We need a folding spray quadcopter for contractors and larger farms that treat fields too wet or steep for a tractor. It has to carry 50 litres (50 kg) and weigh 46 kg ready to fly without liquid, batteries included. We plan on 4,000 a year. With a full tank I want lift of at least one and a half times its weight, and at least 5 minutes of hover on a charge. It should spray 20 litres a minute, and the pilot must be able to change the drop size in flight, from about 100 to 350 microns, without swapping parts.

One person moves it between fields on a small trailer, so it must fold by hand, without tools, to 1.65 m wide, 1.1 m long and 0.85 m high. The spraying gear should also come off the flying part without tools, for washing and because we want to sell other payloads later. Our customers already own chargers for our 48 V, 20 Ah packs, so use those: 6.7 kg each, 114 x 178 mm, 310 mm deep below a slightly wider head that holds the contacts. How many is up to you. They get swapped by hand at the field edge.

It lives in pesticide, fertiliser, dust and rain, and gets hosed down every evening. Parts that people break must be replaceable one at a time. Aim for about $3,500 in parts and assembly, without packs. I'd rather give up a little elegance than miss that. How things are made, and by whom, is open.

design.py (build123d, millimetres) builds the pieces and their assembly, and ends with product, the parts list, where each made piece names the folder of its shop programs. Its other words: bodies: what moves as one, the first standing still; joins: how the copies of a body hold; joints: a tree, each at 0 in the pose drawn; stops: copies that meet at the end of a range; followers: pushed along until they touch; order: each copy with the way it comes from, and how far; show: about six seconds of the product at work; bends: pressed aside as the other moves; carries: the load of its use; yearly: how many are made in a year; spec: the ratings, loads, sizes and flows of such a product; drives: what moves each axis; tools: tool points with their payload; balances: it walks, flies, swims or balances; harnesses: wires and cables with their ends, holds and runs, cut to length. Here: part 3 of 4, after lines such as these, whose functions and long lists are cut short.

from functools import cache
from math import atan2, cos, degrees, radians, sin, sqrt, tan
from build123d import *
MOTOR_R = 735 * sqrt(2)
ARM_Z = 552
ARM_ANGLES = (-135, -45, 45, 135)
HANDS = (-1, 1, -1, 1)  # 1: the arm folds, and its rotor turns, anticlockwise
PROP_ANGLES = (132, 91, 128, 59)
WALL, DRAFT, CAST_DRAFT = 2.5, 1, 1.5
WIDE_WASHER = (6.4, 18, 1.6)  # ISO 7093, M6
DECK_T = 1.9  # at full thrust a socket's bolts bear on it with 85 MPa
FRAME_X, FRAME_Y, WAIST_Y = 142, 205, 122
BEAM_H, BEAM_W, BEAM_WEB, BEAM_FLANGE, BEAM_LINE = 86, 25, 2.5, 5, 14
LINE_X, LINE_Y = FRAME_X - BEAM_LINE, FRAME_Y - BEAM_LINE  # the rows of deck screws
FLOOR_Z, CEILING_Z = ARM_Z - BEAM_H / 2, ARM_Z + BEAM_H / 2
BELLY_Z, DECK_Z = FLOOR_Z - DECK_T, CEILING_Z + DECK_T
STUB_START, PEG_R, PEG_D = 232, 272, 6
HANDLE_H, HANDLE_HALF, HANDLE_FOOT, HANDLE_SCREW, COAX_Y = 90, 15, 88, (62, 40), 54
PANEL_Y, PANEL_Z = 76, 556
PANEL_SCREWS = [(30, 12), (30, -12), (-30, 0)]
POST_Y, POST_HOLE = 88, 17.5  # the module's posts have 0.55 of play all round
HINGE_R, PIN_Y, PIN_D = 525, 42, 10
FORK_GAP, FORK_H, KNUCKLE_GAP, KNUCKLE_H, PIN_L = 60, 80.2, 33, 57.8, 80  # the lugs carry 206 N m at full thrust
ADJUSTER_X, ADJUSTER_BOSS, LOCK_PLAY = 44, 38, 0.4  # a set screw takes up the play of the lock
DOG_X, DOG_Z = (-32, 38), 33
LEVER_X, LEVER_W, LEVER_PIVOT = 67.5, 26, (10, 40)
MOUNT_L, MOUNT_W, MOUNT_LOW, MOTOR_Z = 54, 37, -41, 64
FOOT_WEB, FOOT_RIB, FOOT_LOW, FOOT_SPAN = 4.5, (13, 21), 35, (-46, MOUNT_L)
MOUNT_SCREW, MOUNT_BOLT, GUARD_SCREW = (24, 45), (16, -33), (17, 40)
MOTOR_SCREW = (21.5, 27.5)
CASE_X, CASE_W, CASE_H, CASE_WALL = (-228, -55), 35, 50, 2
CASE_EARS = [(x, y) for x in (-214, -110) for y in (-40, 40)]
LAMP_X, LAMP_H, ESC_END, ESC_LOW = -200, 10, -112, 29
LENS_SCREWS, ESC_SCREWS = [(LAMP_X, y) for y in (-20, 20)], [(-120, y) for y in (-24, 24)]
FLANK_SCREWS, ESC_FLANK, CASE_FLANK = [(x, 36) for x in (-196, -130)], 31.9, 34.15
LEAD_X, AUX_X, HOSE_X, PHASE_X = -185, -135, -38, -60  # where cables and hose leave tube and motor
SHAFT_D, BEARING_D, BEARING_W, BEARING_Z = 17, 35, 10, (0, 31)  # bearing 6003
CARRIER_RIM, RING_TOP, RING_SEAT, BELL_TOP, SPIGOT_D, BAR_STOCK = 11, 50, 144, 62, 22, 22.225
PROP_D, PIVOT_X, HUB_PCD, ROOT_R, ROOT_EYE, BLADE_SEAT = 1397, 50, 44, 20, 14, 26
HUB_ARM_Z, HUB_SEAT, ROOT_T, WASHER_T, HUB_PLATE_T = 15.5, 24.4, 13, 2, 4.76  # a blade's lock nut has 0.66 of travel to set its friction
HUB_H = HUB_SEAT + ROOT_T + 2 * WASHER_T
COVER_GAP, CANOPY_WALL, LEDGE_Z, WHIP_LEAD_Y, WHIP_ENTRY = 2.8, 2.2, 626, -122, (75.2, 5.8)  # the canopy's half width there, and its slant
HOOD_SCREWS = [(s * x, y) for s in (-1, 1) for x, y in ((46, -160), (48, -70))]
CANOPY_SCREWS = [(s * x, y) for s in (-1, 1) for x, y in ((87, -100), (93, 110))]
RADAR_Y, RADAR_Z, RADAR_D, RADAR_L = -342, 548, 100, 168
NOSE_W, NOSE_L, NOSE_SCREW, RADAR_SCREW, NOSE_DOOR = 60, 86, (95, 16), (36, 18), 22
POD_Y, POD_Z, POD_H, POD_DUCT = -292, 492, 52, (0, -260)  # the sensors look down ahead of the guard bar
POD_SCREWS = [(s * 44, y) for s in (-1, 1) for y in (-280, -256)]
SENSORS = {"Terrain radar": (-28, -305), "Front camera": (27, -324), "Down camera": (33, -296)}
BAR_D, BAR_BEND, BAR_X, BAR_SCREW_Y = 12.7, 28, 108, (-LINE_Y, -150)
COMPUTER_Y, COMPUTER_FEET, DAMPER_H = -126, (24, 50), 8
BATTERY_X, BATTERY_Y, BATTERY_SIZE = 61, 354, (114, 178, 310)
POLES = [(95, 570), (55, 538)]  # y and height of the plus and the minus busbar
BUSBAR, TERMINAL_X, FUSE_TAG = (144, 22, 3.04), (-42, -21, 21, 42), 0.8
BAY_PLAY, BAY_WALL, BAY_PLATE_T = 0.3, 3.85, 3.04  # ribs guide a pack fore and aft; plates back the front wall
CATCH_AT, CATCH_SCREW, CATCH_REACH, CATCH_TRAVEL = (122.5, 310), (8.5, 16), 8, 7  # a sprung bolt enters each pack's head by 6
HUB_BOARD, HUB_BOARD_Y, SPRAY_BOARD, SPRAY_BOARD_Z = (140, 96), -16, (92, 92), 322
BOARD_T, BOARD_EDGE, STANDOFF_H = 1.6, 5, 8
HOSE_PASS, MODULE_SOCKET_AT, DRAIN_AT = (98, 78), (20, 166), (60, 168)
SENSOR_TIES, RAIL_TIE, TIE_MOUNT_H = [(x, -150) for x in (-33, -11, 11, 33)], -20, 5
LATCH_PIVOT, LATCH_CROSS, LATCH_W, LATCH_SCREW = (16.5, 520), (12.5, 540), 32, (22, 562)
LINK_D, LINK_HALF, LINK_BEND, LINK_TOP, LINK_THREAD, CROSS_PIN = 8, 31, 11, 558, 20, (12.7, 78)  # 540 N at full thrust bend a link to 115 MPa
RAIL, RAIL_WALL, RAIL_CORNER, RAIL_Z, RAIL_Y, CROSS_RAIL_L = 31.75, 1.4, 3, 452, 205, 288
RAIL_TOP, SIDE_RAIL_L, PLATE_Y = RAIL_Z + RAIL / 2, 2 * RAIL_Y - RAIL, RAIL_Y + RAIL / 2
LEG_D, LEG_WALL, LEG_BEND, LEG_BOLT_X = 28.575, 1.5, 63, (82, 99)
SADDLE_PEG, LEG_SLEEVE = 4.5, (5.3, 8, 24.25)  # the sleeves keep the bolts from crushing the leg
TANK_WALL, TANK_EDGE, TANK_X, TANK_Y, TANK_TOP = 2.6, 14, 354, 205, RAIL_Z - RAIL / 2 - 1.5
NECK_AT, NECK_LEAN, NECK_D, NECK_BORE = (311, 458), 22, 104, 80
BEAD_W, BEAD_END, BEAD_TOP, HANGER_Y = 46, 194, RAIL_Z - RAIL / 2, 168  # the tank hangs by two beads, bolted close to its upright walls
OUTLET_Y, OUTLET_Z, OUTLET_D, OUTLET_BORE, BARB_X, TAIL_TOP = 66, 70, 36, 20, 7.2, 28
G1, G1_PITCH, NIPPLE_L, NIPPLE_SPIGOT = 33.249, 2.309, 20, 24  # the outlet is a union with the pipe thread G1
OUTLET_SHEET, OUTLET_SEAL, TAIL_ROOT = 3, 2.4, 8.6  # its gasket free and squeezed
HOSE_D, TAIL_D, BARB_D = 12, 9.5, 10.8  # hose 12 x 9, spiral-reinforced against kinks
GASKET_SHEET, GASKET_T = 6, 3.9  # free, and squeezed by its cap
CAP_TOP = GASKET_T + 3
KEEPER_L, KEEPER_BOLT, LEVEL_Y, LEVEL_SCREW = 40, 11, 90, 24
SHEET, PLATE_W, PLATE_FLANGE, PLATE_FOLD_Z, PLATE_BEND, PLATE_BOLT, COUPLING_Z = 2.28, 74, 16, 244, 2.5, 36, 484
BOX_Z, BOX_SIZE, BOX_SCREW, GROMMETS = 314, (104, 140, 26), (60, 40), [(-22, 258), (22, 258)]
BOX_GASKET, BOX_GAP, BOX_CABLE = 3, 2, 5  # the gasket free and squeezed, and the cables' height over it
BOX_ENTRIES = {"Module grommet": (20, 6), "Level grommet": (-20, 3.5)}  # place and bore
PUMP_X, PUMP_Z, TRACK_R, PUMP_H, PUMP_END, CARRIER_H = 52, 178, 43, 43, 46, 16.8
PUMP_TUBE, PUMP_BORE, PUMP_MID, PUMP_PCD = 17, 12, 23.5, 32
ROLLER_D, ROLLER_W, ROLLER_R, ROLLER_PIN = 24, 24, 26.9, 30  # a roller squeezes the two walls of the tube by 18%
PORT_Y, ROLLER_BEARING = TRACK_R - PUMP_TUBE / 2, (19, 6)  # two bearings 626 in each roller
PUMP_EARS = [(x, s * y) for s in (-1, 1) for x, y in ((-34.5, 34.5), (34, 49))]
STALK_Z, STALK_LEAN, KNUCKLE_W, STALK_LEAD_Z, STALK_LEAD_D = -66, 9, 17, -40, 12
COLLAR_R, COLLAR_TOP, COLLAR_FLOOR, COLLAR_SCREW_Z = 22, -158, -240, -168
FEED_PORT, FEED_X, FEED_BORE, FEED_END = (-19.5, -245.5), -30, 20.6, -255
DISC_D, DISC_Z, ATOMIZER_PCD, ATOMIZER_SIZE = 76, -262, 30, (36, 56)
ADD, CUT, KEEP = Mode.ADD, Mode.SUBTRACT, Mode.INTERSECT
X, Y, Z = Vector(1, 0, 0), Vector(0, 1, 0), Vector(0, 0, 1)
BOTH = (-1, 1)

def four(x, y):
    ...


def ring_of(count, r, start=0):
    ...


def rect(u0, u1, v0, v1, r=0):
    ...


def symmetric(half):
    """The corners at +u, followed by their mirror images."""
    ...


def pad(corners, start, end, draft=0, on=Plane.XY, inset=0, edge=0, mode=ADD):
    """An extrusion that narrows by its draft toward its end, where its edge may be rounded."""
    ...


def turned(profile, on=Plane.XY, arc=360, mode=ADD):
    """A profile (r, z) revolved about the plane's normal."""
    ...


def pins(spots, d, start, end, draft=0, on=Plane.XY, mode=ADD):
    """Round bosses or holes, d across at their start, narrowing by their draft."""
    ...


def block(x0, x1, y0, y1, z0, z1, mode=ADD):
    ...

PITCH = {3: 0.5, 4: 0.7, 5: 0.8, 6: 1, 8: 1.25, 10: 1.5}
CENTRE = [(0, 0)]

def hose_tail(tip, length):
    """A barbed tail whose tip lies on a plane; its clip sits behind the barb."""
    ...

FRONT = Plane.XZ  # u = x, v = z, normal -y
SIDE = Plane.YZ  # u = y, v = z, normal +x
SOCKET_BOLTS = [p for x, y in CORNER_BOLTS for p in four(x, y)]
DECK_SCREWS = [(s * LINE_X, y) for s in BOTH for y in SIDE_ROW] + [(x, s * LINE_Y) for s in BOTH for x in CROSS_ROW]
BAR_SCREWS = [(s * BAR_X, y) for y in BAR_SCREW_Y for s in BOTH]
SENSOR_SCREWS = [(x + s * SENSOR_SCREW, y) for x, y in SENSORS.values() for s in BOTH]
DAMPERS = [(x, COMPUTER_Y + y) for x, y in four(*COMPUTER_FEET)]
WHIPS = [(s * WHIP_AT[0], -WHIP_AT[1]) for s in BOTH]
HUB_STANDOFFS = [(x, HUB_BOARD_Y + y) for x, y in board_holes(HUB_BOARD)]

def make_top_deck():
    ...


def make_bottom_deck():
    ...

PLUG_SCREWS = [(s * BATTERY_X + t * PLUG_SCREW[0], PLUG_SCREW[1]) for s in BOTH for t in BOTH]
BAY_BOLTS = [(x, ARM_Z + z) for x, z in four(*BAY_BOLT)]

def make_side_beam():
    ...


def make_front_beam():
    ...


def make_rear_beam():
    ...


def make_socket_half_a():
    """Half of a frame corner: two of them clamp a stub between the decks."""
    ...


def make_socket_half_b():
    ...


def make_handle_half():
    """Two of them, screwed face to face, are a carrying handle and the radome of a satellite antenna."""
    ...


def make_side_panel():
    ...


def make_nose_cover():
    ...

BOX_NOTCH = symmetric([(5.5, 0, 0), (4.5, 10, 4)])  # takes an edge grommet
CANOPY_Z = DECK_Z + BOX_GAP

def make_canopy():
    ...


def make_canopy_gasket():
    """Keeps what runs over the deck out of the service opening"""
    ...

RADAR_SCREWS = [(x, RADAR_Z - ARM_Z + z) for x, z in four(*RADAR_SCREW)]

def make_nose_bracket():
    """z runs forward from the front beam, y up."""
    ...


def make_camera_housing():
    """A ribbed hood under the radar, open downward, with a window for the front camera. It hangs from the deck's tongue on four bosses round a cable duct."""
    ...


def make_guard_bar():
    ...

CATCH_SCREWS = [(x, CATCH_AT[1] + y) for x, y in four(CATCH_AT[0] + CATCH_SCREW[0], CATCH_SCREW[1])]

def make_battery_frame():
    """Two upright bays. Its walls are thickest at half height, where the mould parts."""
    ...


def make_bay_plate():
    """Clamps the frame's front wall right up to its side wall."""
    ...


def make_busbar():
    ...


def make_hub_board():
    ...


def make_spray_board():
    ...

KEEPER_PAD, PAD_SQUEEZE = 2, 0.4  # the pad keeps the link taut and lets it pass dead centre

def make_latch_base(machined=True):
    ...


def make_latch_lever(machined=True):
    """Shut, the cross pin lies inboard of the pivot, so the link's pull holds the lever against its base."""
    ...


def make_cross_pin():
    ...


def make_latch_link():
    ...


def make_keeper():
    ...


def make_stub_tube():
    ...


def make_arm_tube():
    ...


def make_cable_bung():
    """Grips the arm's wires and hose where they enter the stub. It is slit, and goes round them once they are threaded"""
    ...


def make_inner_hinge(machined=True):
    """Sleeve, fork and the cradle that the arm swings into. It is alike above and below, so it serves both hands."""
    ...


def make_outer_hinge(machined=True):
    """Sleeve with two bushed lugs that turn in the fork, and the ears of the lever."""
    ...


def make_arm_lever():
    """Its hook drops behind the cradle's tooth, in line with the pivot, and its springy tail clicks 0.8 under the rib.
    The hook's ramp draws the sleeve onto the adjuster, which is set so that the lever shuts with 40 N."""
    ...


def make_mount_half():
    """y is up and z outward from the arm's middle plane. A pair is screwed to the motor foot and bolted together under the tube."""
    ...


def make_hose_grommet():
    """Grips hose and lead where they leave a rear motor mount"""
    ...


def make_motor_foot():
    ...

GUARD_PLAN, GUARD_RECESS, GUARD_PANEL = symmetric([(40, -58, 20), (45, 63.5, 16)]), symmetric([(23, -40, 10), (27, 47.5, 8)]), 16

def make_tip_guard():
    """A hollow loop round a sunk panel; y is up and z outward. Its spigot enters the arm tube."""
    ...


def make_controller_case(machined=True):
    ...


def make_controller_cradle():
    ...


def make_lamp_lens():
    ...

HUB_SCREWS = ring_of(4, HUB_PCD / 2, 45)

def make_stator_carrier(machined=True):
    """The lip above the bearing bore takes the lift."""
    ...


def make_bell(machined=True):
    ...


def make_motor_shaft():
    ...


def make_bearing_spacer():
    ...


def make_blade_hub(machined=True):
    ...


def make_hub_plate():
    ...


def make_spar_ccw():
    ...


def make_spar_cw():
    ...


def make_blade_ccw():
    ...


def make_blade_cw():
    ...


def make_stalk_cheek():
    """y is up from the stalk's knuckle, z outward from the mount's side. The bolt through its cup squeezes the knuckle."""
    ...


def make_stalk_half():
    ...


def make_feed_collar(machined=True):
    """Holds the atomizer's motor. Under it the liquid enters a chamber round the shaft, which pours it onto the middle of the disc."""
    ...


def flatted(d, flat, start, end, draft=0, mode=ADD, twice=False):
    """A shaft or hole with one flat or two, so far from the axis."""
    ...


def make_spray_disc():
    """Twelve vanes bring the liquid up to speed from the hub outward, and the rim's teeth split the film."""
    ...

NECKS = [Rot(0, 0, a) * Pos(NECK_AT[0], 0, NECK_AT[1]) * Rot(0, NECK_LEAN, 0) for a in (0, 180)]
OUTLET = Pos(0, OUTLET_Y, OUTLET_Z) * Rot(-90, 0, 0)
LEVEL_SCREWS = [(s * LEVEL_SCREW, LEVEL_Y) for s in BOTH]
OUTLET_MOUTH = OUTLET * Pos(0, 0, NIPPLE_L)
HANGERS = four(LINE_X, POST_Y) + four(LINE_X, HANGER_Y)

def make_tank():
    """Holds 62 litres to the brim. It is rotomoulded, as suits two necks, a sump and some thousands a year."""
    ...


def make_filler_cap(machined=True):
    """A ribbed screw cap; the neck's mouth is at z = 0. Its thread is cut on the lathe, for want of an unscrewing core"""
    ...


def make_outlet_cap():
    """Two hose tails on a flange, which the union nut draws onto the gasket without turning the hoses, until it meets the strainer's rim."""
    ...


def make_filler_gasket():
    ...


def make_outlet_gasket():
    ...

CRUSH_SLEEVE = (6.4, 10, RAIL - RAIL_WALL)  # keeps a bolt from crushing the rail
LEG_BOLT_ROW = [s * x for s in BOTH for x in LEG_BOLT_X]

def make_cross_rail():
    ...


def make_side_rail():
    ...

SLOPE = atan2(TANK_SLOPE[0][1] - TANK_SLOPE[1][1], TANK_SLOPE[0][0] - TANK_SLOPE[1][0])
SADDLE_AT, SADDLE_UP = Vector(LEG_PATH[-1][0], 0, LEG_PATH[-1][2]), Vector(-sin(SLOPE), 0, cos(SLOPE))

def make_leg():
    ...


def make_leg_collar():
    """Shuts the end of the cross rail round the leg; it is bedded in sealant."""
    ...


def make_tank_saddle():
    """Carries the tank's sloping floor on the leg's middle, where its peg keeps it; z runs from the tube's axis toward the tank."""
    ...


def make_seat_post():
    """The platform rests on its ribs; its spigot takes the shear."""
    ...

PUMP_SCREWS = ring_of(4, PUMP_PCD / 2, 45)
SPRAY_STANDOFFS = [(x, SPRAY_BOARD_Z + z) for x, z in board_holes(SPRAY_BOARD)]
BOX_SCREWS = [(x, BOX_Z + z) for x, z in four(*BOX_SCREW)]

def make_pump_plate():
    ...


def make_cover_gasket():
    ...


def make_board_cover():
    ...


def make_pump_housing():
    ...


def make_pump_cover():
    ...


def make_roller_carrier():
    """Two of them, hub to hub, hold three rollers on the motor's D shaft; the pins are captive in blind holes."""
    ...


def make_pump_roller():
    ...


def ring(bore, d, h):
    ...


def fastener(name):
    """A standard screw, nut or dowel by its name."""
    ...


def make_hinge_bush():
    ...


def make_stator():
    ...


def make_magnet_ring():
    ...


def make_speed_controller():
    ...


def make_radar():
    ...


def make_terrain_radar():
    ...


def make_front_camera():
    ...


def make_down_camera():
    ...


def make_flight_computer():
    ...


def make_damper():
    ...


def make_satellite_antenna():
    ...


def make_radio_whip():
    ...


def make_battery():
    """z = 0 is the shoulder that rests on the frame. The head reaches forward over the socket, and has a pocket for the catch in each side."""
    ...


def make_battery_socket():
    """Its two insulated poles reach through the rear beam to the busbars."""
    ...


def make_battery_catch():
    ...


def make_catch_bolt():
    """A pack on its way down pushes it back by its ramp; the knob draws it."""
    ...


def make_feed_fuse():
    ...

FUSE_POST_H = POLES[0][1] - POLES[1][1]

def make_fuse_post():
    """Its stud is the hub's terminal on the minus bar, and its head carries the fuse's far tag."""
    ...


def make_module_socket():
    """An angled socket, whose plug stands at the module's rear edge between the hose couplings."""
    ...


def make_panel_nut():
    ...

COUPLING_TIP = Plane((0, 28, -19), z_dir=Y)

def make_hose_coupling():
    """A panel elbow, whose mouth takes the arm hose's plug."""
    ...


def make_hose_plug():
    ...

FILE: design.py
def make_hose_clip():
    with BuildPart() as p:
        turned(rect(TAIL_D / 2, HOSE_D / 2 + 0.5, -14, -7))
        pad(rect(-2.5, 2.5, HOSE_D / 2 - 0.5, HOSE_D / 2 + 3, 0.8), -14, -7)
    return p.part


def cover_grommet(bore):
    """A slit grommet whose groove takes the wall of a cover; y = 0 is the wall's outside."""
    with BuildPart() as p:
        pad(BOX_NOTCH, -0.1, 2.3, on=FRONT)
        for start, end in ((-1.6, -0.1), (2.3, 3.8)):
            pad(symmetric([(7, 0, 0), (6, 11.5, 5)]), start, end, on=FRONT)
        pins([(0, BOX_CABLE)], bore, -2, 4, on=FRONT, mode=CUT)
    return p.part


def make_vent_valve():
    """z = 0 is the top of the cap."""
    with BuildPart() as p:
        turned([(0, -13), (1, -13), (3.8, -6), (4.6, -3), (4.05, -3), (4.05, 0), (6, 0), (6, 1.5, 1), (2.8, 1.5), (2.8, -6), (0, -12)])
    return p.part


def round_grommet(d, bore, panel):
    r = d / 2
    with BuildPart() as p:
        turned([(bore / 2, -1.5), (r, -1.5), (r + 1, 0), (r, 0), (r, panel), (r + 2, panel), (r + 2, panel + 1.5), (bore / 2, panel + 1.5)])
    return p.part


def make_coax_bush():
    """Lines the hole through the side beam's flange and the top deck"""
    with BuildPart() as p:
        turned([(1, -1.5), (6, -1.5), (6, 0), (4.7, 0), (4.7, BEAM_FLANGE), (4.2, BEAM_FLANGE + DECK_T), (1, BEAM_FLANGE + DECK_T)])
    return p.part


def make_tie_mount():
    """The tie runs along x under its bridge."""
    with BuildPart() as p:
        pad(rect(-9.5, 9.5, -9.5, 9.5, 2), 0, 1.2)
        block(-2.5, 2.5, -5, 5, 1.2, TIE_MOUNT_H)
        block(-3, 3, -3, 3, 1.2, TIE_MOUNT_H - 1.2, CUT)
    return p.part


def make_keeper_pad():
    with BuildPart() as p:
        block(5, 14, -KEEPER_L / 2, KEEPER_L / 2, -KEEPER_PAD, 0)
    return p.part


def make_tank_nut():
    with BuildPart() as p:
        turned([(0, -16), (4.52, -16), (4.52, 0), (8, 0), (8, 1.5), (3, 1.5), (3, -14), (0, -14)])
    return p.part


def make_tank_insert():
    """Goes in through a filler; its flange backs the whole width of the bead."""
    with BuildPart() as p:
        turned([(0, -14), (4.5, -14), (4.5, -TANK_WALL - 1.5), (15, -TANK_WALL - 1.2), (15, -TANK_WALL), (4.52, -TANK_WALL), (4.52, -0.2), (3, -0.2), (3, -12.5), (0, -12.5)])
    return p.part


def make_outlet_nipple():
    with BuildPart() as p:
        turned([(0, -TANK_WALL), (NIPPLE_SPIGOT / 2, -TANK_WALL), (NIPPLE_SPIGOT / 2, 0), (18, 0), (18, 5), (G1 / 2, 5), (G1 / 2, NIPPLE_L), (0, NIPPLE_L)])
        pins(CENTRE, OUTLET_BORE, -TANK_WALL, NIPPLE_L, mode=CUT)
    return p.part


def make_union_nut():
    lip = OUTLET_SEAL + 3
    with BuildPart() as p:
        turned([(G1 / 2, -12), (19.5, -12), (19.5, lip + 3, 1.5), (13.4, lip + 3), (13.4, lip), (G1 / 2, lip)])
        pins(ring_of(12, 19.3), 3.4, -12, lip)
    return p.part


def strainer(flange, d, depth, rim):
    with BuildPart() as p:
        turned([(0, -depth), (0.42 * d, -depth), (d / 2, 0), (flange / 2, 0), (flange / 2, rim), (d / 2 - 0.8, rim), (0.42 * d - 0.8, 0.8 - depth), (0, 0.8 - depth)])
        pins(CENTRE + ring_of(6, d / 4), d / 5, -depth, 1 - depth, mode=CUT)  # the mesh
    return p.part


def make_level_sensor():
    with BuildPart() as p:
        pad(rect(-31, 31, -9, 9, 8), 1.5, 4.5)
        turned([(0, 0), (15, 0), (15, 1.5), (17, 1.5), (17, 18, 3), (0, 18)])
        pins([(s * LEVEL_SCREW, 0) for s in BOTH], 6.6, 0, 5, mode=CUT)
    return p.part


def make_pump_motor():
    with BuildPart() as p:
        turned([(0, -68), (21, -68, 3), (21, -SHEET), (11, -SHEET), (11, 2), (4.05, 2), (4.05, -12), (0, -12)])
        pins(PUMP_SCREWS, 4, -SHEET, -12, mode=CUT)
    return p.part


def make_pump_shaft():
    with BuildPart() as p:
        pins(CENTRE, 8, -12, PUMP_MID - CARRIER_H)
        flatted(8, 3, PUMP_MID - CARRIER_H, PUMP_MID + CARRIER_H)
    return p.part


def make_pump_tube():
    end = PUMP_END - 6
    with BuildPart() as p:
        with BuildLine():
            Line((end, PORT_Y), (0, PORT_Y))
            CenterArc((0, 0), PORT_Y, 90, 180)
            Line((0, -PORT_Y), (end, -PORT_Y))
        with BuildSketch(Plane((end, PORT_Y, 0), z_dir=X)):
            Circle(PUMP_TUBE / 2)
            Circle(PUMP_BORE / 2, mode=CUT)
        sweep()
    return p.part


def tube_fitting(elbow):
    """x = 0 is the outside of the pump housing's wall, which lies in its groove."""
    with BuildPart() as p:
        tail = [(6, 20), (0, 20)] if elbow else [(TAIL_D / 2, 4), (0, 4)]
        turned([(0, -18), (5.6, -18), (6.5, -14), (6.04, -14), (6.5, -10), (6.04, -10), (6.04, -5.5), (7.3, -5.5), (7.3, -3.4), (6, -3.4), (6, 0), (8, 0), (8, 2), (6, 2), *tail], SIDE)
        if elbow:
            hose_tail(Plane((14, 0, -28), z_dir=-Z), 28)
            pins([(14, 0)], 7, 0, -28, mode=CUT)
        else:
            hose_tail(SIDE.offset(20), 16)
        pins(CENTRE, 7.5, -18, 18 if elbow else 20, on=SIDE, mode=CUT)
    return p.part


def make_atomizer_motor():
    r, h = ATOMIZER_SIZE[0] / 2, ATOMIZER_SIZE[1]
    with BuildPart() as p:
        turned([(5.05, 0), (r, 0), (r, h, 2), (0, h), (0, 12), (5.05, 12)])
        pins(ring_of(2, ATOMIZER_PCD / 2, 90), 3, 0, 7, mode=CUT)
    return p.part


def make_feed_elbow():
    """x = 0 is the mouth of the collar's port."""
    x = FEED_X - FEED_PORT[0]
    with BuildPart() as p:
        turned([(0, x - 6), (5.4, x - 6, 1), (5.4, -0.1), (5, -0.1), (5, 8), (0, 8)], SIDE)
        hose_tail(Plane((x, 0, 28)), 28)
        pins([(x, 0)], 7, 0, 28, mode=CUT)
        pins(CENTRE, 7.2, x - 4, 8, on=SIDE, mode=CUT)
    return p.part


def make_atomizer_shaft():
    """z = 0 is the disc's underside."""
    with BuildPart() as p:
        pins(CENTRE, 10, 6, COLLAR_FLOOR + 15 - DISC_Z)
        flatted(8, 3.02, 0.3, 6, twice=True)
        pins(CENTRE, 6, -9, 0.3)
    return p.part


# ---------------------------------------------------------------- places
def seat(x, y, z, out=Z):
    """Where a screw's head or a nut bears, and the way that it looks."""
    return Plane((x, y, z), z_dir=out).location


def seats(spots, z, out=Z):
    return [seat(x, y, z, out) for x, y in spots]


def within(frames, *places):
    return [frame * place for frame in frames for place in places]


def up(z):
    return Pos(0, 0, z)


HERE, HALF_TURN, FLIP = Location(), Rot(0, 0, 180), Rot(180, 0, 0)
PAIR = [HERE, HALF_TURN]
ARMS = [up(ARM_Z) * Rot(0, 0, a) for a in ARM_ANGLES]
HINGES = [arm * Pos(HINGE_R, 0, 0) * (HERE if hand > 0 else FLIP) for arm, hand in zip(ARMS, HANDS)]
LEVERS = [arm * Pos(HINGE_R + LEVER_X, 0, 0) * (HERE if hand > 0 else HALF_TURN) for arm, hand in zip(ARMS, HANDS)]
TIPS = within(ARMS, Pos(MOTOR_R, 0, 0))
MOTORS = within(TIPS, up(MOTOR_Z))
ROTORS = [motor * Rot(0, 0, prop - arm) for motor, prop, arm in zip(MOTORS, PROP_ANGLES, ARM_ANGLES)]
HUBS = within(ROTORS, up(BELL_TOP))
ROOTS = within(within(HUBS, *PAIR), Pos(PIVOT_X, 0, 0))
BLADES = within(ROOTS, up(HUB_SEAT + WASHER_T + ROOT_T / 2))
FLANKS = within(PAIR, FRONT.location)
STALKS = within(TIPS[2:], up(STALK_Z) * Rot(0, -STALK_LEAN, 0))
HANDLES = within(PAIR, Pos(LINE_X, 0, DECK_Z) * SIDE.location)
HANDLE_HALVES = within(HANDLES, HERE, Rot(0, 180, 0))
PANELS = within(within(within(PAIR, Pos(FRAME_X, 0, PANEL_Z) * SIDE.location), *PAIR), Pos(PANEL_Y, 0, 0))
LATCHES = within(PAIR, Pos(FRAME_X, 0, 0))
KEEPERS = within(PAIR, Pos(LINE_X + RAIL / 2, 0, RAIL_TOP))
NOSE = Pos(0, -FRAME_Y, ARM_Z) * FRONT.location
PLATE = Plane((0, PLATE_Y, 0), x_dir=-X, z_dir=Y).location
PUMPS = [Plane((s * PUMP_X, PLATE_Y + SHEET, PUMP_Z), x_dir=X * s, z_dir=Y).location for s in (1, -1)]
ROLLERS = within(PUMPS, *[Pos(x, y, PUMP_MID) for x, y in ring_of(3, ROLLER_R)])
SADDLES = within(PAIR, Pos(SADDLE_AT) * Rot(0, -degrees(SLOPE), 0))
CORNERS = within([up(ARM_Z)], FLIP, FLIP * HALF_TURN, *PAIR)
COUPLINGS = [Plane((s * HOSE_PASS[0], PLATE_Y + SHEET, COUPLING_Z), x_dir=-X, z_dir=-Y).location for s in (1, -1)]
CATCHES = [Pos(s * CATCH_AT[0], CATCH_AT[1], CEILING_Z) * Rot(0, 0, 90 - 90 * s) for s in BOTH]
BAY_PLATES = [Plane((x, FRAME_Y + BAY_WALL, z), x_dir=X * x, z_dir=Y).location for x, z in BAY_BOLTS]
FUSE_Z = POLES[0][1] + BUSBAR[2]

AT = {
    "Bottom deck": [up(BELLY_Z)], "Top deck": [up(CEILING_Z)],
    "Side beam": within(PAIR, Pos(FRAME_X, 0, ARM_Z) * Rot(0, 0, -90)),
    "Front beam": [Pos(0, -FRAME_Y, ARM_Z) * HALF_TURN], "Rear beam": [Pos(0, FRAME_Y, ARM_Z)],
    "Socket half A": CORNERS, "Socket half B": CORNERS,
    "Socket bolt": seats(SOCKET_BOLTS, DECK_Z), "Socket nut": seats(SOCKET_BOLTS, BELLY_Z, -Z),
    "Deck screw": seats(DECK_SCREWS, DECK_Z), "Belly screw": seats([s for s in DECK_SCREWS if s not in BAR_SCREWS], BELLY_Z, -Z),
    "Handle half": HANDLE_HALVES, "Satellite antenna": HANDLES, "Handle screw": within(HANDLE_HALVES, seat(*HANDLE_SCREW, 3)),
    "Handle foot screw": seats(four(LINE_X, HANDLE_FOOT), DECK_Z + 4), "Coax bush": seats([(s * LINE_X, -COAX_Y) for s in (1, -1)], CEILING_Z - BEAM_FLANGE),
    "Side panel": PANELS, "Panel screw": within(PANELS, *seats(PANEL_SCREWS, 2)),
    "Side panel nut": within(PANELS, *seats(PANEL_SCREWS, -BEAM_WEB, -Z)),
    "Radio whip": seats(WHIPS, DECK_Z), "Whip nut": seats(WHIPS, CEILING_Z, -Z), "Damper nut": seats(DAMPERS, CEILING_Z, -Z),
    "Canopy": [HERE], "Canopy screw": seats(CANOPY_SCREWS, CANOPY_Z + 3), "Canopy nut": seats(CANOPY_SCREWS, CEILING_Z, -Z), "Canopy gasket": [up(DECK_Z)],
    "Radio grommet": [Pos(s * WHIP_ENTRY[0], WHIP_LEAD_Y, CANOPY_Z) * Rot(0, 0, -s * (90 + WHIP_ENTRY[1])) for s in (1, -1)],
    "Nose grommet": [seat(s * NOSE_DOOR, BEAM_WEB - FRAME_Y, ARM_Z, -Y) for s in BOTH], "Deck grommet": seats(four(*HOSE_PASS)[2:], BELLY_Z),
    "Nose cover": [HERE], "Cover screw": seats(HOOD_SCREWS, LEDGE_Z + WALL),
    "Nose bracket": [NOSE], "Nose screw": within([NOSE], *seats(four(*NOSE_SCREW), 3.5)), "Nose nut": within([NOSE], *seats(four(*NOSE_SCREW), -BEAM_WEB, -Z)),
    "Radar": [Pos(0, RADAR_Y, RADAR_Z)], "Radar screw": within([NOSE], *seats(RADAR_SCREWS, NOSE_L - 3, -Z)),
    "Camera housing": [Pos(0, POD_Y, POD_Z)], "Sensor screw": seats(SENSOR_SCREWS, POD_Z), "Housing screw": seats(POD_SCREWS, FLOOR_Z),
    **{name: [Pos(x, y, POD_Z - WALL)] for name, (x, y) in SENSORS.items()},
    "Guard bar": [HERE], "Bar screw": seats(BAR_SCREWS, BELLY_Z - BAR_D, -Z), "Bar nut": seats(BAR_SCREWS[2:], FLOOR_Z),
    "Flight computer": [Pos(0, COMPUTER_Y, DECK_Z + DAMPER_H)], "Damper": seats(DAMPERS, DECK_Z), "Computer screw": seats(DAMPERS, DECK_Z + DAMPER_H + 2.5),
    "Battery frame": [HERE], "Bay bolt": [seat(x, FRAME_Y - BEAM_WEB, z, -Y) for x, z in BAY_BOLTS], "Bay nut": within(BAY_PLATES, up(BAY_PLATE_T)),
    "Bay plate": BAY_PLATES, "Bay sleeve": within(BAY_PLATES, up(-BAY_WALL)),
    "Battery catch": CATCHES, "Catch bolt": CATCHES, "Catch screw": seats(CATCH_SCREWS, CEILING_Z + 4),
    "Battery": [Pos(s * BATTERY_X, BATTERY_Y, CEILING_Z) for s in BOTH], "Battery socket": [Pos(s * BATTERY_X, 0, 0) for s in BOTH],
    "Battery socket screw": [seat(x, FRAME_Y - BEAM_WEB, z, -Y) for x, z in PLUG_SCREWS],
    "Busbar": [Pos(0, y, z) for y, z in POLES], "Pole screw": [seat(s * BATTERY_X, y, z + BUSBAR[2]) for y, z in POLES for s in BOTH],
    "Terminal screw": [seat(x, y, z + BUSBAR[2]) for y, z in POLES for x in TERMINAL_X], "Terminal nut": [seat(x, y, z, -Z) for y, z in POLES for x in (0, *TERMINAL_X)],
    "Feed fuse": [up(FUSE_Z)], "Fuse post": [Pos(0, POLES[1][0], FUSE_Z - FUSE_POST_H)], "Fuse screw": seats([(0, y) for y, _ in POLES], FUSE_Z + FUSE_TAG),
    "Hub board": [Pos(0, HUB_BOARD_Y, BELLY_Z + STANDOFF_H)], "Hub standoff": seats(HUB_STANDOFFS, BELLY_Z),
    "Hub board screw": seats(HUB_STANDOFFS, BELLY_Z + STANDOFF_H + BOARD_T),
    "Hose coupling": COUPLINGS, "Hose plug": COUPLINGS, "Coupling nut": within(COUPLINGS, up(SHEET)),
    "Module socket": [seat(*MODULE_SOCKET_AT, BELLY_Z)], "Panel nut": [seat(*MODULE_SOCKET_AT, FLOOR_Z)],
    "Latch base": LATCHES, "Latch lever": LATCHES, "Latch link": LATCHES, "Cross pin": within(LATCHES, Pos(LATCH_CROSS[0], 0, LATCH_CROSS[1])),
    "Link spacer": within(LATCHES, *[seat(LATCH_CROSS[0], s * (LATCH_W / 2 + 0.2), LATCH_CROSS[1], Y * s) for s in BOTH]),
    "Latch pin": within(LATCHES, seat(LATCH_PIVOT[0], -22.5, LATCH_PIVOT[1], Y)),
    "Link nut": within(LATCHES, *[seat(LATCH_CROSS[0], s * LINK_HALF, LATCH_CROSS[1] + CROSS_PIN[0] / 2) for s in BOTH]),
    "Latch screw": within(LATCHES, *[seat(3, s * LATCH_SCREW[0], LATCH_SCREW[1], X) for s in BOTH]),

    "Latch nut": within(LATCHES, *[seat(-BEAM_WEB, s * LATCH_SCREW[0], LATCH_SCREW[1], -X) for s in BOTH]),
    "Stub tube": ARMS, "Arm tube": ARMS, "Cable bung": within(ARMS, Pos(STUB_START, 0, 0)), "Inner hinge": HINGES, "Outer hinge": HINGES,
    "Stub screw": within(HINGES, *[seat(DOG_X[0], 0, s * DOG_Z, Z * s) for s in BOTH]),
    "Arm screw": within(HINGES, *[seat(DOG_X[1], 0, s * DOG_Z, Z * s) for s in BOTH]),
    "Hinge bush": within(HINGES, *[seat(0, PIN_Y, s * KNUCKLE_H / 2, Z * s) for s in BOTH]),
    "Hinge pin": [arm * seat(HINGE_R, hand * PIN_Y, FORK_H / 2) for arm, hand in zip(ARMS, HANDS)],
    "Hinge nut": [arm * seat(HINGE_R, hand * PIN_Y, -FORK_H / 2, -Z) for arm, hand in zip(ARMS, HANDS)],
    "Lock adjuster": within(HINGES, seat(ADJUSTER_X, -29.08 - 10, 0, -Y)),
    "Arm lever": LEVERS, "Lever pin": within(LEVERS, seat(-20, *LEVER_PIVOT, X)),
    "Mount half": within(TIPS, *FLANKS), "Motor foot": TIPS,
    "Mount washer": within(within(TIPS, *FLANKS), *seats(four(*MOUNT_SCREW)[2:], MOUNT_W)),
    "Mount screw": within(within(TIPS, *FLANKS), *seats(four(*MOUNT_SCREW)[2:], MOUNT_W + WIDE_WASHER[2])),
    "Front mount bolt": within(within(TIPS[:2], FLANKS[0]), *seats(four(*MOUNT_BOLT)[2:], MOUNT_W)),
    "Rear mount bolt": within(within(TIPS[2:], FLANKS[0]), *seats(four(*MOUNT_BOLT)[2:], MOUNT_W + 3)),
    "Mount nut": [tip * FLANKS[1] * s for k, tip in enumerate(TIPS) for s in seats(four(*MOUNT_BOLT)[2:], MOUNT_W + 3 * (k > 1))],
    "Hose grommet": within(TIPS[2:], Pos(HOSE_X, 0, MOUNT_LOW)),
    "Deck tie mount": [Pos(x, y, FLOOR_Z) for x, y in SENSOR_TIES], "Rail tie mount": [Pos(RAIL_TIE, RAIL_Y, RAIL_TOP)],
    "Tip guard": within(TIPS, SIDE.offset(MOUNT_L).location),
    "Guard screw": within(TIPS, *[seat(MOUNT_L + GUARD_PANEL, s * GUARD_SCREW[0], GUARD_SCREW[1], X) for s in BOTH]),
    "Controller case": TIPS, "Controller cradle": TIPS, "Speed controller": TIPS, "Lamp lens": within(TIPS, Pos(LAMP_X, 0, CASE_H)),
    "Case screw": within(TIPS, *seats(CASE_EARS, 4)), "Controller screw": within(TIPS, *seats(ESC_SCREWS, CASE_H)),
    "Lens screw": within(TIPS, *seats(LENS_SCREWS, CASE_H + LAMP_H)),
    "Flank screw": within(TIPS, *[seat(x, s * CASE_FLANK, z, Y * s) for x, z in FLANK_SCREWS for s in BOTH]),
    "Stator carrier": MOTORS, "Stator": MOTORS, "Motor screw": within(MOTORS, *seats(four(*MOTOR_SCREW), -FOOT_WEB, -Z)),
    "Bearing outer ring": within(MOTORS, *map(up, BEARING_Z)), "Bearing inner ring": within(MOTORS, *map(up, BEARING_Z)),
    "Bearing spacer": within(MOTORS, up(BEARING_W)), "Bell": ROTORS, "Magnet ring": ROTORS, "Motor shaft": ROTORS,
    "Retaining washer": within(MOTORS, FLIP), "Retaining screw": within(MOTORS, up(-2) * FLIP),
    "Blade hub": HUBS, "Hub plate": within(HUBS, up(HUB_H)), "Hub screw": within(HUBS, *seats(HUB_SCREWS, HUB_H + HUB_PLATE_T)),
    "Blade CW": BLADES[0:2] + BLADES[4:6], "Blade CCW": BLADES[2:4] + BLADES[6:8], "Blade sleeve": within(BLADES, up(-ROOT_T / 2)),
    "Blade washer": within(ROOTS, up(HUB_SEAT), up(HUB_H - WASHER_T)),
    "Blade bolt": within(ROOTS, up(HUB_H + HUB_PLATE_T)), "Blade nut": within(ROOTS, up(HUB_ARM_Z) * FLIP),
    "Stalk cheek": within(within(TIPS[2:], *FLANKS), Pos(0, STALK_Z, MOUNT_W)), "Stalk half": within(STALKS, *PAIR),
    "Stalk washer": within(STALKS, *[seat(0, s * (KNUCKLE_W + 3), 0, Y * s) for s in BOTH]),
    "Stalk bolt": within(STALKS, seat(0, -KNUCKLE_W - 3 - WIDE_WASHER[2], 0, -Y)), "Stalk nut": within(STALKS, seat(0, KNUCKLE_W + 3 + WIDE_WASHER[2], 0, Y)),
    "Feed collar": STALKS, "Collar screw": within(within(STALKS, *PAIR), seat(0, COLLAR_R - 0.1, COLLAR_SCREW_Z, Y)),
    "Feed elbow": within(STALKS, Pos(FEED_PORT[0], 0, FEED_PORT[1])),
    "Atomizer motor": within(STALKS, up(COLLAR_FLOOR + 3)), "Atomizer screw": within(STALKS, *seats(ring_of(2, ATOMIZER_PCD / 2, 90), COLLAR_FLOOR, -Z)),
    "Atomizer shaft": within(STALKS, up(DISC_Z)), "Spray disc": within(STALKS, up(DISC_Z)), "Disc nut": within(STALKS, up(DISC_Z) * FLIP),
    "Cross rail": within(PAIR, Pos(0, RAIL_Y, RAIL_Z)), "Side rail": within(PAIR, Pos(LINE_X, 0, RAIL_Z) * Rot(0, 0, 90)),
    "Leg": PAIR, "Leg bolt": within(PAIR, *[seat(x, PLATE_Y, RAIL_Z, Y) for x in LEG_BOLT_ROW]),
    "Leg nut": within(PAIR, *[seat(x, PLATE_Y - RAIL, RAIL_Z, -Y) for x in LEG_BOLT_ROW]),
    "Leg sleeve": within(PAIR, *[seat(x, s * RAIL_Y - LEG_SLEEVE[2] / 2, RAIL_Z, Y) for x in LEG_BOLT_X[::-1] for s in BOTH]),
    "Leg collar": within(PAIR, *[Pos(CROSS_RAIL_L / 2, s * RAIL_Y, RAIL_Z) * SIDE.location for s in BOTH]),
    "Keeper": KEEPERS, "Keeper pad": KEEPERS,
    "Keeper bolt": within(PAIR, *[seat(LINE_X + RAIL / 2 + 4, s * KEEPER_BOLT, RAIL_Z, X) for s in BOTH]),
    "Keeper nut": within(PAIR, *[seat(LINE_X - RAIL / 2, s * KEEPER_BOLT, RAIL_Z, -X) for s in BOTH]),
    "Crush sleeve": [*seats(HANGERS, RAIL_TOP, -Z), *[seat(s * PLATE_BOLT, PLATE_Y, RAIL_Z, -Y) for s in BOTH],
                     *within(PAIR, *[seat(LINE_X + RAIL / 2, s * KEEPER_BOLT, RAIL_Z, -X) for s in BOTH])],
    "Tank": [HERE], "Tank nut": seats(LEVEL_SCREWS, TANK_TOP), "Tank insert": seats(HANGERS, BEAD_TOP), "Seat post": seats(four(LINE_X, POST_Y), RAIL_TOP),
    "Tank bolt": seats(four(LINE_X, POST_Y), RAIL_TOP + 3), "Hanger bolt": seats(four(LINE_X, HANGER_Y), RAIL_TOP), "Tank saddle": SADDLES,
    "Filler cap": NECKS, "Filler gasket": NECKS, "Filler strainer": NECKS, "Outlet nipple": [OUTLET],
    "Outlet cap": [OUTLET_MOUTH], "Outlet gasket": [OUTLET_MOUTH], "Outlet strainer": [OUTLET_MOUTH], "Union nut": [OUTLET_MOUTH],
    "Vent valve": within(NECKS, up(CAP_TOP)), "Level sensor": [Pos(0, LEVEL_Y, TANK_TOP)], "Level screw": seats(LEVEL_SCREWS, TANK_TOP + 4.5),
    "Pump plate": [PLATE], "Plate bolt": [seat(s * PLATE_BOLT, PLATE_Y + SHEET, RAIL_Z, Y) for s in BOTH],
    "Plate nut": [seat(s * PLATE_BOLT, PLATE_Y - RAIL, RAIL_Z, -Y) for s in BOTH],
    "Spray board": [PLATE * Pos(0, SPRAY_BOARD_Z, STANDOFF_H)], "Spray standoff": within([PLATE], *seats(SPRAY_STANDOFFS, 0)),
    "Spray board screw": within([PLATE], *seats(SPRAY_STANDOFFS, STANDOFF_H + BOARD_T)), "Grommet": within([PLATE], *seats(GROMMETS, 0)),
    "Board cover": [PLATE * Pos(0, BOX_Z, SHEET + BOX_GAP)], "Board cover screw": within([PLATE], *seats(BOX_SCREWS, SHEET + BOX_GAP + 3)),
    "Cover gasket": [PLATE * Pos(0, BOX_Z, SHEET)], **{name: [PLATE * Pos(-x, BOX_Z + BOX_SIZE[1] / 2, SHEET + BOX_GAP)] for name, (x, _) in BOX_ENTRIES.items()},
    "Board cover nut": within([PLATE], *seats(BOX_SCREWS, 0, -Z)),
    "Pump motor": PUMPS, "Pump shaft": PUMPS, "Pump housing": PUMPS, "Pump screw": within(PUMPS, *seats(PUMP_SCREWS, 3)),
    "Roller carrier": within(PUMPS, up(PUMP_MID) * FLIP, up(PUMP_MID)), "Pump roller": ROLLERS, "Roller pin": within(ROLLERS, up(-ROLLER_PIN / 2)),
    **{f"Roller {part} ring": within(ROLLERS, *[side * up(ROLLER_W / 2 - ROLLER_BEARING[1]) for side in (FLIP, HERE)]) for part in ("outer", "inner")},
    "Pump tube": within(PUMPS, up(PUMP_MID)),
    "Inlet elbow": [pump * Pos(PUMP_END, s * PORT_Y, PUMP_MID) for pump, s in zip(PUMPS, (1, -1))],
    "Outlet tail": [pump * Pos(PUMP_END, -s * PORT_Y, PUMP_MID) for pump, s in zip(PUMPS, (1, -1))],
    "Pump cover": within(PUMPS, up(PUMP_H)), "Pump cover screw": within(PUMPS, *seats(PUMP_EARS, PUMP_H + WALL)),
}
TAILS = {"Outlet cap": [OUTLET_MOUTH * Pos(s * BARB_X, 0, TAIL_TOP) for s in (1, -1)], "Inlet elbow": within(AT["Inlet elbow"], Pos(14, 0, -28) * FLIP),
         "Outlet tail": within(AT["Outlet tail"], seat(20, 0, 0, X)), "Hose coupling": within(COUPLINGS, COUPLING_TIP.location), "Hose plug": within(COUPLINGS, up(34) * HALF_TURN),
         "Feed elbow": within(STALKS, Pos(FEED_X, 0, FEED_PORT[1] + 28))}  # the tips of the hose tails
AT["Spar CW"], AT["Spar CCW"] = AT["Blade CW"], AT["Blade CCW"]
AT["Hose clip"] = [tip for tips in TAILS.values() for tip in tips]

# Stainless steel A2-70, but for the hinge pins and blade bolts. Every machine screw without a lock nut goes in with medium threadlocker.
FASTENERS = {
    "Socket bolt": "ISO4762 M6x100", "Socket nut": "ISO7040 M6", "Deck screw": "ISO7380 M4x8", "Belly screw": "ISO7380 M4x8",
    "Handle screw": "TAPPING 2.9x13", "Handle foot screw": "ISO4762 M4x12", "Panel screw": "ISO7380 M3x8", "Canopy screw": "ISO7380 M4x10",
    "Canopy nut": "CLINCH M4", "Cover screw": "TAPPING 3.5x13", "Nose screw": "ISO7380 M4x10", "Radar screw": "ISO7380 M4x10",
    "Sensor screw": "ISO7380 M3x8", "Bar screw": "ISO7380 M4x20", "Bar nut": "CLINCH M4", "Computer screw": "ISO7380 M3x6", "Bay bolt": "ISO7380 M5x20",
    "Bay nut": "ISO7040 M5", "Battery socket screw": "ISO7380 M5x16", "Pole screw": "ISO7380 M6x12", "Terminal screw": "ISO7380 M5x8",
    "Hub board screw": "ISO7380 M3x6", "Latch pin": "ISO2338 5x45", "Link nut": "ISO7040 M8", "Latch screw": "ISO7380 M5x14", "Latch nut": "ISO7040 M5",
    "Stub screw": "ISO7380 M5x10", "Arm screw": "ISO7380 M5x10", "Hinge pin": f"ISO7379 10x{PIN_L}", "Hinge nut": "ISO7040 M8", "Lever pin": "ISO2338 5x40",
    "Lock adjuster": "ISO4026 M6x10", "Housing screw": "TAPPING 3.5x13", "Catch screw": "TAPPING 4.2x16", "Fuse screw": "ISO7380 M5x8",
    "Flank screw": "ISO7380 M4x8", "Hanger bolt": "ISO7380 M6x40",
    "Mount screw": "ISO7380 M6x25", "Front mount bolt": "ISO4762 M5x80", "Rear mount bolt": "ISO4762 M5x90", "Mount nut": "ISO7040 M5",
    "Guard screw": "ISO7380 M4x25", "Case screw": "TAPPING 4.2x16", "Controller screw": "ISO7380 M3x8", "Lens screw": "ISO7380 M3x16",
    "Motor screw": "ISO4762 M6x16", "Retaining screw": "ISO4762 M10x20", "Hub screw": "ISO4762 M6x55", "Blade bolt": "ISO7379 10x30",
    "Blade nut": "ISO7040 M8", "Stalk bolt": "ISO4762 M6x50", "Stalk nut": "ISO7040 M6", "Collar screw": "TAPPING 2.9x9.5",
    "Atomizer screw": "ISO7380 M3x8", "Disc nut": "ISO7040 M6", "Leg bolt": "ISO7380 M5x40", "Leg nut": "ISO7040 M5", "Keeper bolt": "ISO10642 M5x45",
    "Keeper nut": "ISO7040 M5", "Tank bolt": "ISO4762 M6x45", "Level screw": "ISO7380 M6x12",
    "Plate bolt": "ISO7380 M5x45", "Plate nut": "ISO7040 M5", "Spray board screw": "ISO7380 M3x6", "Board cover screw": "ISO7380 M4x10",
    "Board cover nut": "CLINCH M4", "Pump screw": "ISO7380 M4x12", "Roller pin": f"ISO2338 6x{ROLLER_PIN}", "Pump cover screw": "TAPPING 3.5x13",
    "Side panel nut": "CLINCH M3", "Damper nut": "CLINCH M3", "Nose nut": "CLINCH M4", "Whip nut": "CLINCH M5", "Terminal nut": "CLINCH M5",
}


def copies(name, shape=None):
    shape = fastener(FASTENERS[name]) if shape is None else shape
    return [place * shape for place in AT[name]]


if __name__ == "__main__":
    assembly = Compound(children=[
        *copies("Bottom deck", make_bottom_deck()),  # Bottom deck
        *copies("Top deck", make_top_deck()),  # Top deck
        *copies("Side beam", make_side_beam()),  # Side beam
        *copies("Front beam", make_front_beam()),  # Front beam
        *copies("Rear beam", make_rear_beam()),  # Rear beam
        *copies("Socket half A", make_socket_half_a()),  # Socket half A
        *copies("Socket half B", make_socket_half_b()),  # Socket half B
        *copies("Socket bolt"),  # Socket bolt
        *copies("Socket nut"),  # Socket nut
        *copies("Deck screw"),  # Deck screw
        *copies("Belly screw"),  # Belly screw
        *copies("Handle half", make_handle_half()),  # Handle half
        *copies("Satellite antenna", make_satellite_antenna()),  # Satellite antenna
        *copies("Handle screw"),  # Handle screw
        *copies("Handle foot screw"),  # Handle foot screw
        *copies("Coax bush", make_coax_bush()),  # Coax bush
        *copies("Side panel", make_side_panel()),  # Side panel
        *copies("Panel screw"),  # Panel screw
        *copies("Side panel nut"),  # Side panel nut
        *copies("Radio whip", make_radio_whip()),  # Radio whip
        *copies("Whip nut"),  # Whip nut
        *copies("Canopy", make_canopy()),  # Canopy
        *copies("Canopy gasket", make_canopy_gasket()),  # Canopy gasket
        *copies("Radio grommet", cover_grommet(2)),  # Radio grommet
        *copies("Canopy screw"),  # Canopy screw
        *copies("Canopy nut"),  # Canopy nut
        *copies("Nose cover", make_nose_cover()),  # Nose cover
        *copies("Cover screw"),  # Cover screw
        *copies("Nose bracket", make_nose_bracket()),  # Nose bracket
        *copies("Nose screw"),  # Nose screw
        *copies("Nose nut"),  # Nose nut
        *copies("Nose grommet", round_grommet(25, 14, BEAM_WEB)),  # Nose grommet
        *copies("Radar", make_radar()),  # Radar
        *copies("Radar screw"),  # Radar screw
        *copies("Camera housing", make_camera_housing()),  # Camera housing
        *copies("Housing screw"),  # Housing screw
        *copies("Sensor screw"),  # Sensor screw
        *copies("Terrain radar", make_terrain_radar()),  # Terrain radar
        *copies("Front camera", make_front_camera()),  # Front camera
        *copies("Down camera", make_down_camera()),  # Down camera
        *copies("Guard bar", make_guard_bar()),  # Guard bar
        *copies("Bar screw"),  # Bar screw
        *copies("Bar nut"),  # Bar nut
        *copies("Flight computer", make_flight_computer()),  # Flight computer
        *copies("Damper", make_damper()),  # Damper
        *copies("Damper nut"),  # Damper nut
        *copies("Computer screw"),  # Computer screw
        *copies("Battery frame", make_battery_frame()),  # Battery frame
        *copies("Bay bolt"),  # Bay bolt
        *copies("Bay nut"),  # Bay nut
        *copies("Bay plate", make_bay_plate()),  # Bay plate
        *copies("Bay sleeve", ring(5.3, 8, BAY_WALL)),  # Bay sleeve
        *copies("Battery catch", make_battery_catch()),  # Battery catch
        *copies("Catch bolt", make_catch_bolt()),  # Catch bolt
        *copies("Catch screw"),  # Catch screw
        *copies("Battery", make_battery()),  # Battery
        *copies("Battery socket", make_battery_socket()),  # Battery socket
        *copies("Battery socket screw"),  # Battery socket screw
        *copies("Busbar", make_busbar()),  # Busbar
        *copies("Pole screw"),  # Pole screw
        *copies("Terminal screw"),  # Terminal screw
        *copies("Terminal nut"),  # Terminal nut
        *copies("Feed fuse", make_feed_fuse()),  # Feed fuse
        *copies("Fuse post", make_fuse_post()),  # Fuse post
        *copies("Fuse screw"),  # Fuse screw
        *copies("Hub board", make_hub_board()),  # Hub board
        *copies("Hub standoff", ring(3, 4.2, STANDOFF_H)),  # Hub standoff
        *copies("Hub board screw"),  # Hub board screw
        *copies("Hose coupling", make_hose_coupling()),  # Hose coupling
        *copies("Coupling nut", make_panel_nut()),  # Coupling nut
        *copies("Hose plug", make_hose_plug()),  # Hose plug
        *copies("Deck grommet", round_grommet(20, HOSE_D, DECK_T)),  # Deck grommet
        *copies("Module socket", make_module_socket()),  # Module socket
        *copies("Panel nut", make_panel_nut()),  # Panel nut
        *copies("Latch base", make_latch_base()),  # Latch base
        *copies("Latch lever", make_latch_lever()),  # Latch lever
        *copies("Latch link", make_latch_link()),  # Latch link
        *copies("Cross pin", make_cross_pin()),  # Cross pin
        *copies("Latch pin"),  # Latch pin
        *copies("Link spacer", ring(13, 17, 7)),  # Link spacer
        *copies("Link nut"),  # Link nut
        *copies("Latch screw"),  # Latch screw
        *copies("Latch nut"),  # Latch nut
        *copies("Stub tube", make_stub_tube()),  # Stub tube
        *copies("Arm tube", make_arm_tube()),  # Arm tube
        *copies("Cable bung", make_cable_bung()),  # Cable bung
        *copies("Inner hinge", make_inner_hinge()),  # Inner hinge
        *copies("Outer hinge", make_outer_hinge()),  # Outer hinge
        *copies("Stub screw"),  # Stub screw
        *copies("Arm screw"),  # Arm screw
        *copies("Hinge bush", make_hinge_bush()),  # Hinge bush
        *copies("Hinge pin"),  # Hinge pin
        *copies("Hinge nut"),  # Hinge nut
        *copies("Arm lever", make_arm_lever()),  # Arm lever
        *copies("Lever pin"),  # Lever pin
        *copies("Lock adjuster"),  # Lock adjuster
        *copies("Mount half", make_mount_half()),  # Mount half
        *copies("Motor foot", make_motor_foot()),  # Motor foot
        *copies("Mount washer", ring(*WIDE_WASHER)),  # Mount washer
        *copies("Mount screw"),  # Mount screw
        *copies("Front mount bolt"),  # Front mount bolt
        *copies("Rear mount bolt"),  # Rear mount bolt
        *copies("Mount nut"),  # Mount nut
        *copies("Hose grommet", make_hose_grommet()),  # Hose grommet
        *copies("Deck tie mount", make_tie_mount()),  # Deck tie mount
        *copies("Rail tie mount", make_tie_mount()),  # Rail tie mount
        *copies("Tip guard", make_tip_guard()),  # Tip guard
        *copies("Guard screw"),  # Guard screw
        *copies("Controller case", make_controller_case()),  # Controller case
        *copies("Controller cradle", make_controller_cradle()),  # Controller cradle
        *copies("Speed controller", make_speed_controller()),  # Speed controller
        *copies("Lamp lens", make_lamp_lens()),  # Lamp lens
        *copies("Case screw"),  # Case screw
        *copies("Controller screw"),  # Controller screw
        *copies("Lens screw"),  # Lens screw
        *copies("Flank screw"),  # Flank screw
        *copies("Stator carrier", make_stator_carrier()),  # Stator carrier
        *copies("Stator", make_stator()),  # Stator
        *copies("Motor screw"),  # Motor screw
        *copies("Bearing outer ring", ring(23.3, BEARING_D, BEARING_W)),  # Bearing outer ring
        *copies("Bearing inner ring", ring(SHAFT_D, 22.8, BEARING_W)),  # Bearing inner ring
        *copies("Bearing spacer", make_bearing_spacer()),  # Bearing spacer
        *copies("Bell", make_bell()),  # Bell
        *copies("Magnet ring", make_magnet_ring()),  # Magnet ring
        *copies("Motor shaft", make_motor_shaft()),  # Motor shaft
        *copies("Retaining washer", ring(10.5, 20, 2)),  # Retaining washer
        *copies("Retaining screw"),  # Retaining screw
        *copies("Blade hub", make_blade_hub()),  # Blade hub
        *copies("Hub plate", make_hub_plate()),  # Hub plate
        *copies("Hub screw"),  # Hub screw
        *copies("Blade CW", make_blade_cw()),  # Blade CW
        *copies("Blade CCW", make_blade_ccw()),  # Blade CCW
        *copies("Spar CW", make_spar_cw()),  # Spar CW
        *copies("Spar CCW", make_spar_ccw()),  # Spar CCW
        *copies("Blade sleeve", ring(PIN_D + 0.04, ROOT_EYE + 0.08, ROOT_T)),  # Blade sleeve
        *copies("Blade washer", ring(10.5, 20, WASHER_T)),  # Blade washer
        *copies("Blade bolt"),  # Blade bolt
        *copies("Blade nut"),  # Blade nut
        *copies("Stalk cheek", make_stalk_cheek()),  # Stalk cheek
        *copies("Stalk half", make_stalk_half()),  # Stalk half
        *copies("Stalk washer", ring(*WIDE_WASHER)),  # Stalk washer
        *copies("Stalk bolt"),  # Stalk bolt
        *copies("Stalk nut"),  # Stalk nut
        *copies("Feed collar", make_feed_collar()),  # Feed collar
        *copies("Feed elbow", make_feed_elbow()),  # Feed elbow
        *copies("Collar screw"),  # Collar screw
        *copies("Atomizer motor", make_atomizer_motor()),  # Atomizer motor
        *copies("Atomizer screw"),  # Atomizer screw
        *copies("Atomizer shaft", make_atomizer_shaft()),  # Atomizer shaft
        *copies("Spray disc", make_spray_disc()),  # Spray disc
        *copies("Disc nut"),  # Disc nut
        *copies("Cross rail", make_cross_rail()),  # Cross rail
        *copies("Side rail", make_side_rail()),  # Side rail
        *copies("Leg", make_leg()),  # Leg
        *copies("Leg collar", make_leg_collar()),  # Leg collar
        *copies("Leg bolt"),  # Leg bolt
        *copies("Leg nut"),  # Leg nut
        *copies("Leg sleeve", ring(*LEG_SLEEVE)),  # Leg sleeve
        *copies("Keeper", make_keeper()),  # Keeper
        *copies("Keeper pad", make_keeper_pad()),  # Keeper pad
        *copies("Keeper bolt"),  # Keeper bolt
        *copies("Keeper nut"),  # Keeper nut
        *copies("Crush sleeve", ring(*CRUSH_SLEEVE)),  # Crush sleeve
        *copies("Tank", make_tank()),  # Tank
        *copies("Tank nut", make_tank_nut()),  # Tank nut
        *copies("Tank insert", make_tank_insert()),  # Tank insert
        *copies("Hanger bolt"),  # Hanger bolt
        *copies("Seat post", make_seat_post()),  # Seat post
        *copies("Tank bolt"),  # Tank bolt
        *copies("Tank saddle", make_tank_saddle()),  # Tank saddle
        *copies("Filler cap", make_filler_cap()),  # Filler cap
        *copies("Vent valve", make_vent_valve()),  # Vent valve
        *copies("Filler gasket", make_filler_gasket()),  # Filler gasket
        *copies("Filler strainer", strainer(84, NECK_BORE - 1, 70, GASKET_T - 0.5)),  # Filler strainer
        *copies("Outlet cap", make_outlet_cap()),  # Outlet cap
        *copies("Outlet nipple", make_outlet_nipple()),  # Outlet nipple
        *copies("Union nut", make_union_nut()),  # Union nut
        *copies("Outlet gasket", make_outlet_gasket()),  # Outlet gasket
        *copies("Outlet strainer", strainer(23, OUTLET_BORE - 0.6, 45, OUTLET_SEAL)),  # Outlet strainer
        *copies("Level sensor", make_level_sensor()),  # Level sensor
        *copies("Level screw"),  # Level screw
        *copies("Pump plate", make_pump_plate()),  # Pump plate
        *copies("Plate bolt"),  # Plate bolt
        *copies("Plate nut"),  # Plate nut
        *copies("Spray board", make_spray_board()),  # Spray board
        *copies("Spray standoff", ring(3, 4.2, STANDOFF_H)),  # Spray standoff
        *copies("Spray board screw"),  # Spray board screw
        *copies("Grommet", round_grommet(14, 5, SHEET)),  # Grommet
        *copies("Board cover", make_board_cover()),  # Board cover
        *copies("Cover gasket", make_cover_gasket()),  # Cover gasket
        *copies("Module grommet", cover_grommet(BOX_ENTRIES["Module grommet"][1])),  # Module grommet
        *copies("Level grommet", cover_grommet(BOX_ENTRIES["Level grommet"][1])),  # Level grommet
        *copies("Board cover screw"),  # Board cover screw
        *copies("Board cover nut"),  # Board cover nut
        *copies("Pump motor", make_pump_motor()),  # Pump motor
        *copies("Pump shaft", make_pump_shaft()),  # Pump shaft
        *copies("Pump housing", make_pump_housing()),  # Pump housing
        *copies("Pump screw"),  # Pump screw
        *copies("Roller carrier", make_roller_carrier()),  # Roller carrier
        *copies("Pump roller", make_pump_roller()),  # Pump roller
        *copies("Roller pin"),  # Roller pin
        *copies("Roller outer ring", ring(10.7, *ROLLER_BEARING)),  # Roller outer ring
        *copies("Roller inner ring", ring(6, 10.2, ROLLER_BEARING[1])),  # Roller inner ring
        *copies("Pump tube", make_pump_tube()),  # Pump tube
        *copies("Inlet elbow", tube_fitting(elbow=True)),  # Inlet elbow
        *copies("Outlet tail", tube_fitting(elbow=False)),  # Outlet tail
        *copies("Hose clip", make_hose_clip()),  # Hose clip
        *copies("Pump cover", make_pump_cover()),  # Pump cover
        *copies("Pump cover screw"),  # Pump cover screw
    ])

# ---------------------------------------------------------------- product
BLACK, BLACK_PAINT, RED = "#1b1c1e plastic", "#1e1f22 paint", "#e2322e plastic"
NYLON, DIE_CAST, ALLOY = "PA6-GF30", "aluminium A380", "aluminium 6061-T6"
MADE = [
    ("aluminium 5052-H32", BLACK_PAINT, ["Bottom deck", "Top deck", "Pump plate", "Bay plate"]),
    ("aluminium 6063-T6", BLACK_PAINT, ["Side beam", "Front beam", "Rear beam", "Cross rail", "Side rail"]),
    ("aluminium 6063-T6", "#d92b27 paint", ["Guard bar"]),
    (ALLOY, BLACK_PAINT, ["Stub tube", "Arm tube", "Leg", "Motor foot", "Keeper", "Blade hub", "Hub plate"]),
    (ALLOY, "aluminium", ["Bearing spacer"]),
    (DIE_CAST, BLACK_PAINT, ["Socket half A", "Socket half B", "Latch base", "Mount half", "Controller case", "Stator carrier", "Bell"]),
    ("aluminium A356", BLACK_PAINT, ["Inner hinge", "Outer hinge"]),  # heat-treated to T6; the lugs see 85 MPa at full thrust
    (NYLON, "#3c4048 plastic", ["Blade CW", "Blade CCW", "Spar CW", "Spar CCW"]),
    (NYLON, BLACK, ["Handle half", "Nose bracket", "Battery frame", "Controller cradle", "Stalk cheek", "Stalk half", "Feed collar", "Seat post", "Tank saddle",
                    "Pump housing", "Pump cover", "Roller carrier"]),
    (NYLON, RED, ["Arm lever", "Latch lever"]),
    ("PA6", RED, ["Tip guard"]),
    ("ASA", RED, ["Nose cover"]),
    ("ASA", BLACK, ["Canopy", "Side panel", "Camera housing", "Board cover"]),
    ("PC", "white plastic", ["Lamp lens"]),
    ("acetal (POM)", BLACK, ["Spray disc"]),
    ("acetal (POM)", "white plastic", ["Pump roller"]),
    ("HDPE", "#f3f1e6 plastic", ["Tank"]),
    ("PP", "#55574f plastic", ["Filler cap"]),
    ("PP", BLACK, ["Outlet cap"]),
    ("rubber EPDM", "black rubber", ["Cable bung", "Hose grommet", "Outlet gasket", "Leg collar"]),
    ("foam", "black rubber", ["Filler gasket", "Cover gasket", "Canopy gasket"]),
    ("stainless steel 420", "stainless steel", ["Motor shaft"]),
    ("stainless steel 304", "stainless steel", ["Cross pin", "Latch link"]),
    ("copper", BLACK_PAINT, ["Busbar"]),  # tinned, and insulated with epoxy powder but for its contact faces
    # The hub has sealed plugs and soldered leads, and the spray board a sealed cover
    ("FR4", "green", ["Hub board", "Spray board"]),
]


def thread(d, start, end, male=False, pitch=None):
    return {"male": male, "d": d, "pitch": pitch or PITCH[d], "from": list(start), "to": list(end)}


def tapped(spots, d, start, end):
    return [thread(d, (x, y, start), (x, y, end)) for x, y in spots]


def unit(name, grams, finish=BLACK, material="PA6", **more):
    return {"bought": name, "grams": grams, "finish": finish, "material": material, **more}


LIFT_DRIVE = "frameless brushless outrunner motor 136 x 27, 36 slots, 42 poles, 78 rpm/V, 48 V 4 kW"
PUMP_DRIVE = "brushless planetary gear motor 42 mm, 48 V 130 W, 14:1, with Hall sensors, driver and lip seal"
ATOMIZER_DRIVE = "sealed brushless motor 36 mm, 48 V 400 W, with driver, lip seal and stainless bearings"
CATCH = "spring-loaded slam latch, 7 mm throw"
RADAR_BACK = -FRAME_Y - NOSE_L - RADAR_Y
pieces = {name: {"folder": name.lower().replace(" ", "_"), "material": material, "finish": finish} for material, finish, names in MADE for name in names}
pieces |= {name: {"bought": standard, "finish": "stainless steel", "material": "stainless steel 304"} for name, standard in FASTENERS.items()}
pieces |= {
    "Hub standoff": {"bought": "STANDOFF M3x8"}, "Spray standoff": {"bought": "STANDOFF M3x8"},
    "Bearing outer ring": {"bought": "BEARING 6003"}, "Bearing inner ring": {"bought": "BEARING 6003"},
    "Roller outer ring": {"bought": "BEARING 626"}, "Roller inner ring": {"bought": "BEARING 626"},
    "Retaining washer": {"bought": "ISO7089 M10"}, "Blade washer": {"bought": "NYLON M10"},
    **{name: unit("large washer ISO 7093, 6.4 x 18", 3, "stainless steel", "stainless steel 304") for name in ("Mount washer", "Stalk washer")},
    "Hinge pin": unit(f"shoulder screw ISO 7379, 10 x {PIN_L}, M8, class 12.9, zinc flake", 63, "zinc steel", "alloy steel 42CrMo4",
                      threads=[thread(8, (0, 0, -PIN_L), (0, 0, -PIN_L - 13), True)]),
    "Blade bolt": unit("shoulder screw ISO 7379, 10 x 30, M8, class 12.9, zinc flake", 33, "zinc steel", "alloy steel 42CrMo4",
                       threads=[thread(8, (0, 0, -30), (0, 0, -43), True)]),
    "Crush sleeve": unit("aluminium spacer 6.4 x 10, cut to length", 4, "aluminium", ALLOY),
    "Leg sleeve": unit("aluminium spacer 5.3 x 8, cut to length", 2, "aluminium", ALLOY),
    "Keeper pad": unit("self-adhesive rubber strip 9 x 2, 90 Shore A", 1, "black rubber", "rubber EPDM"),
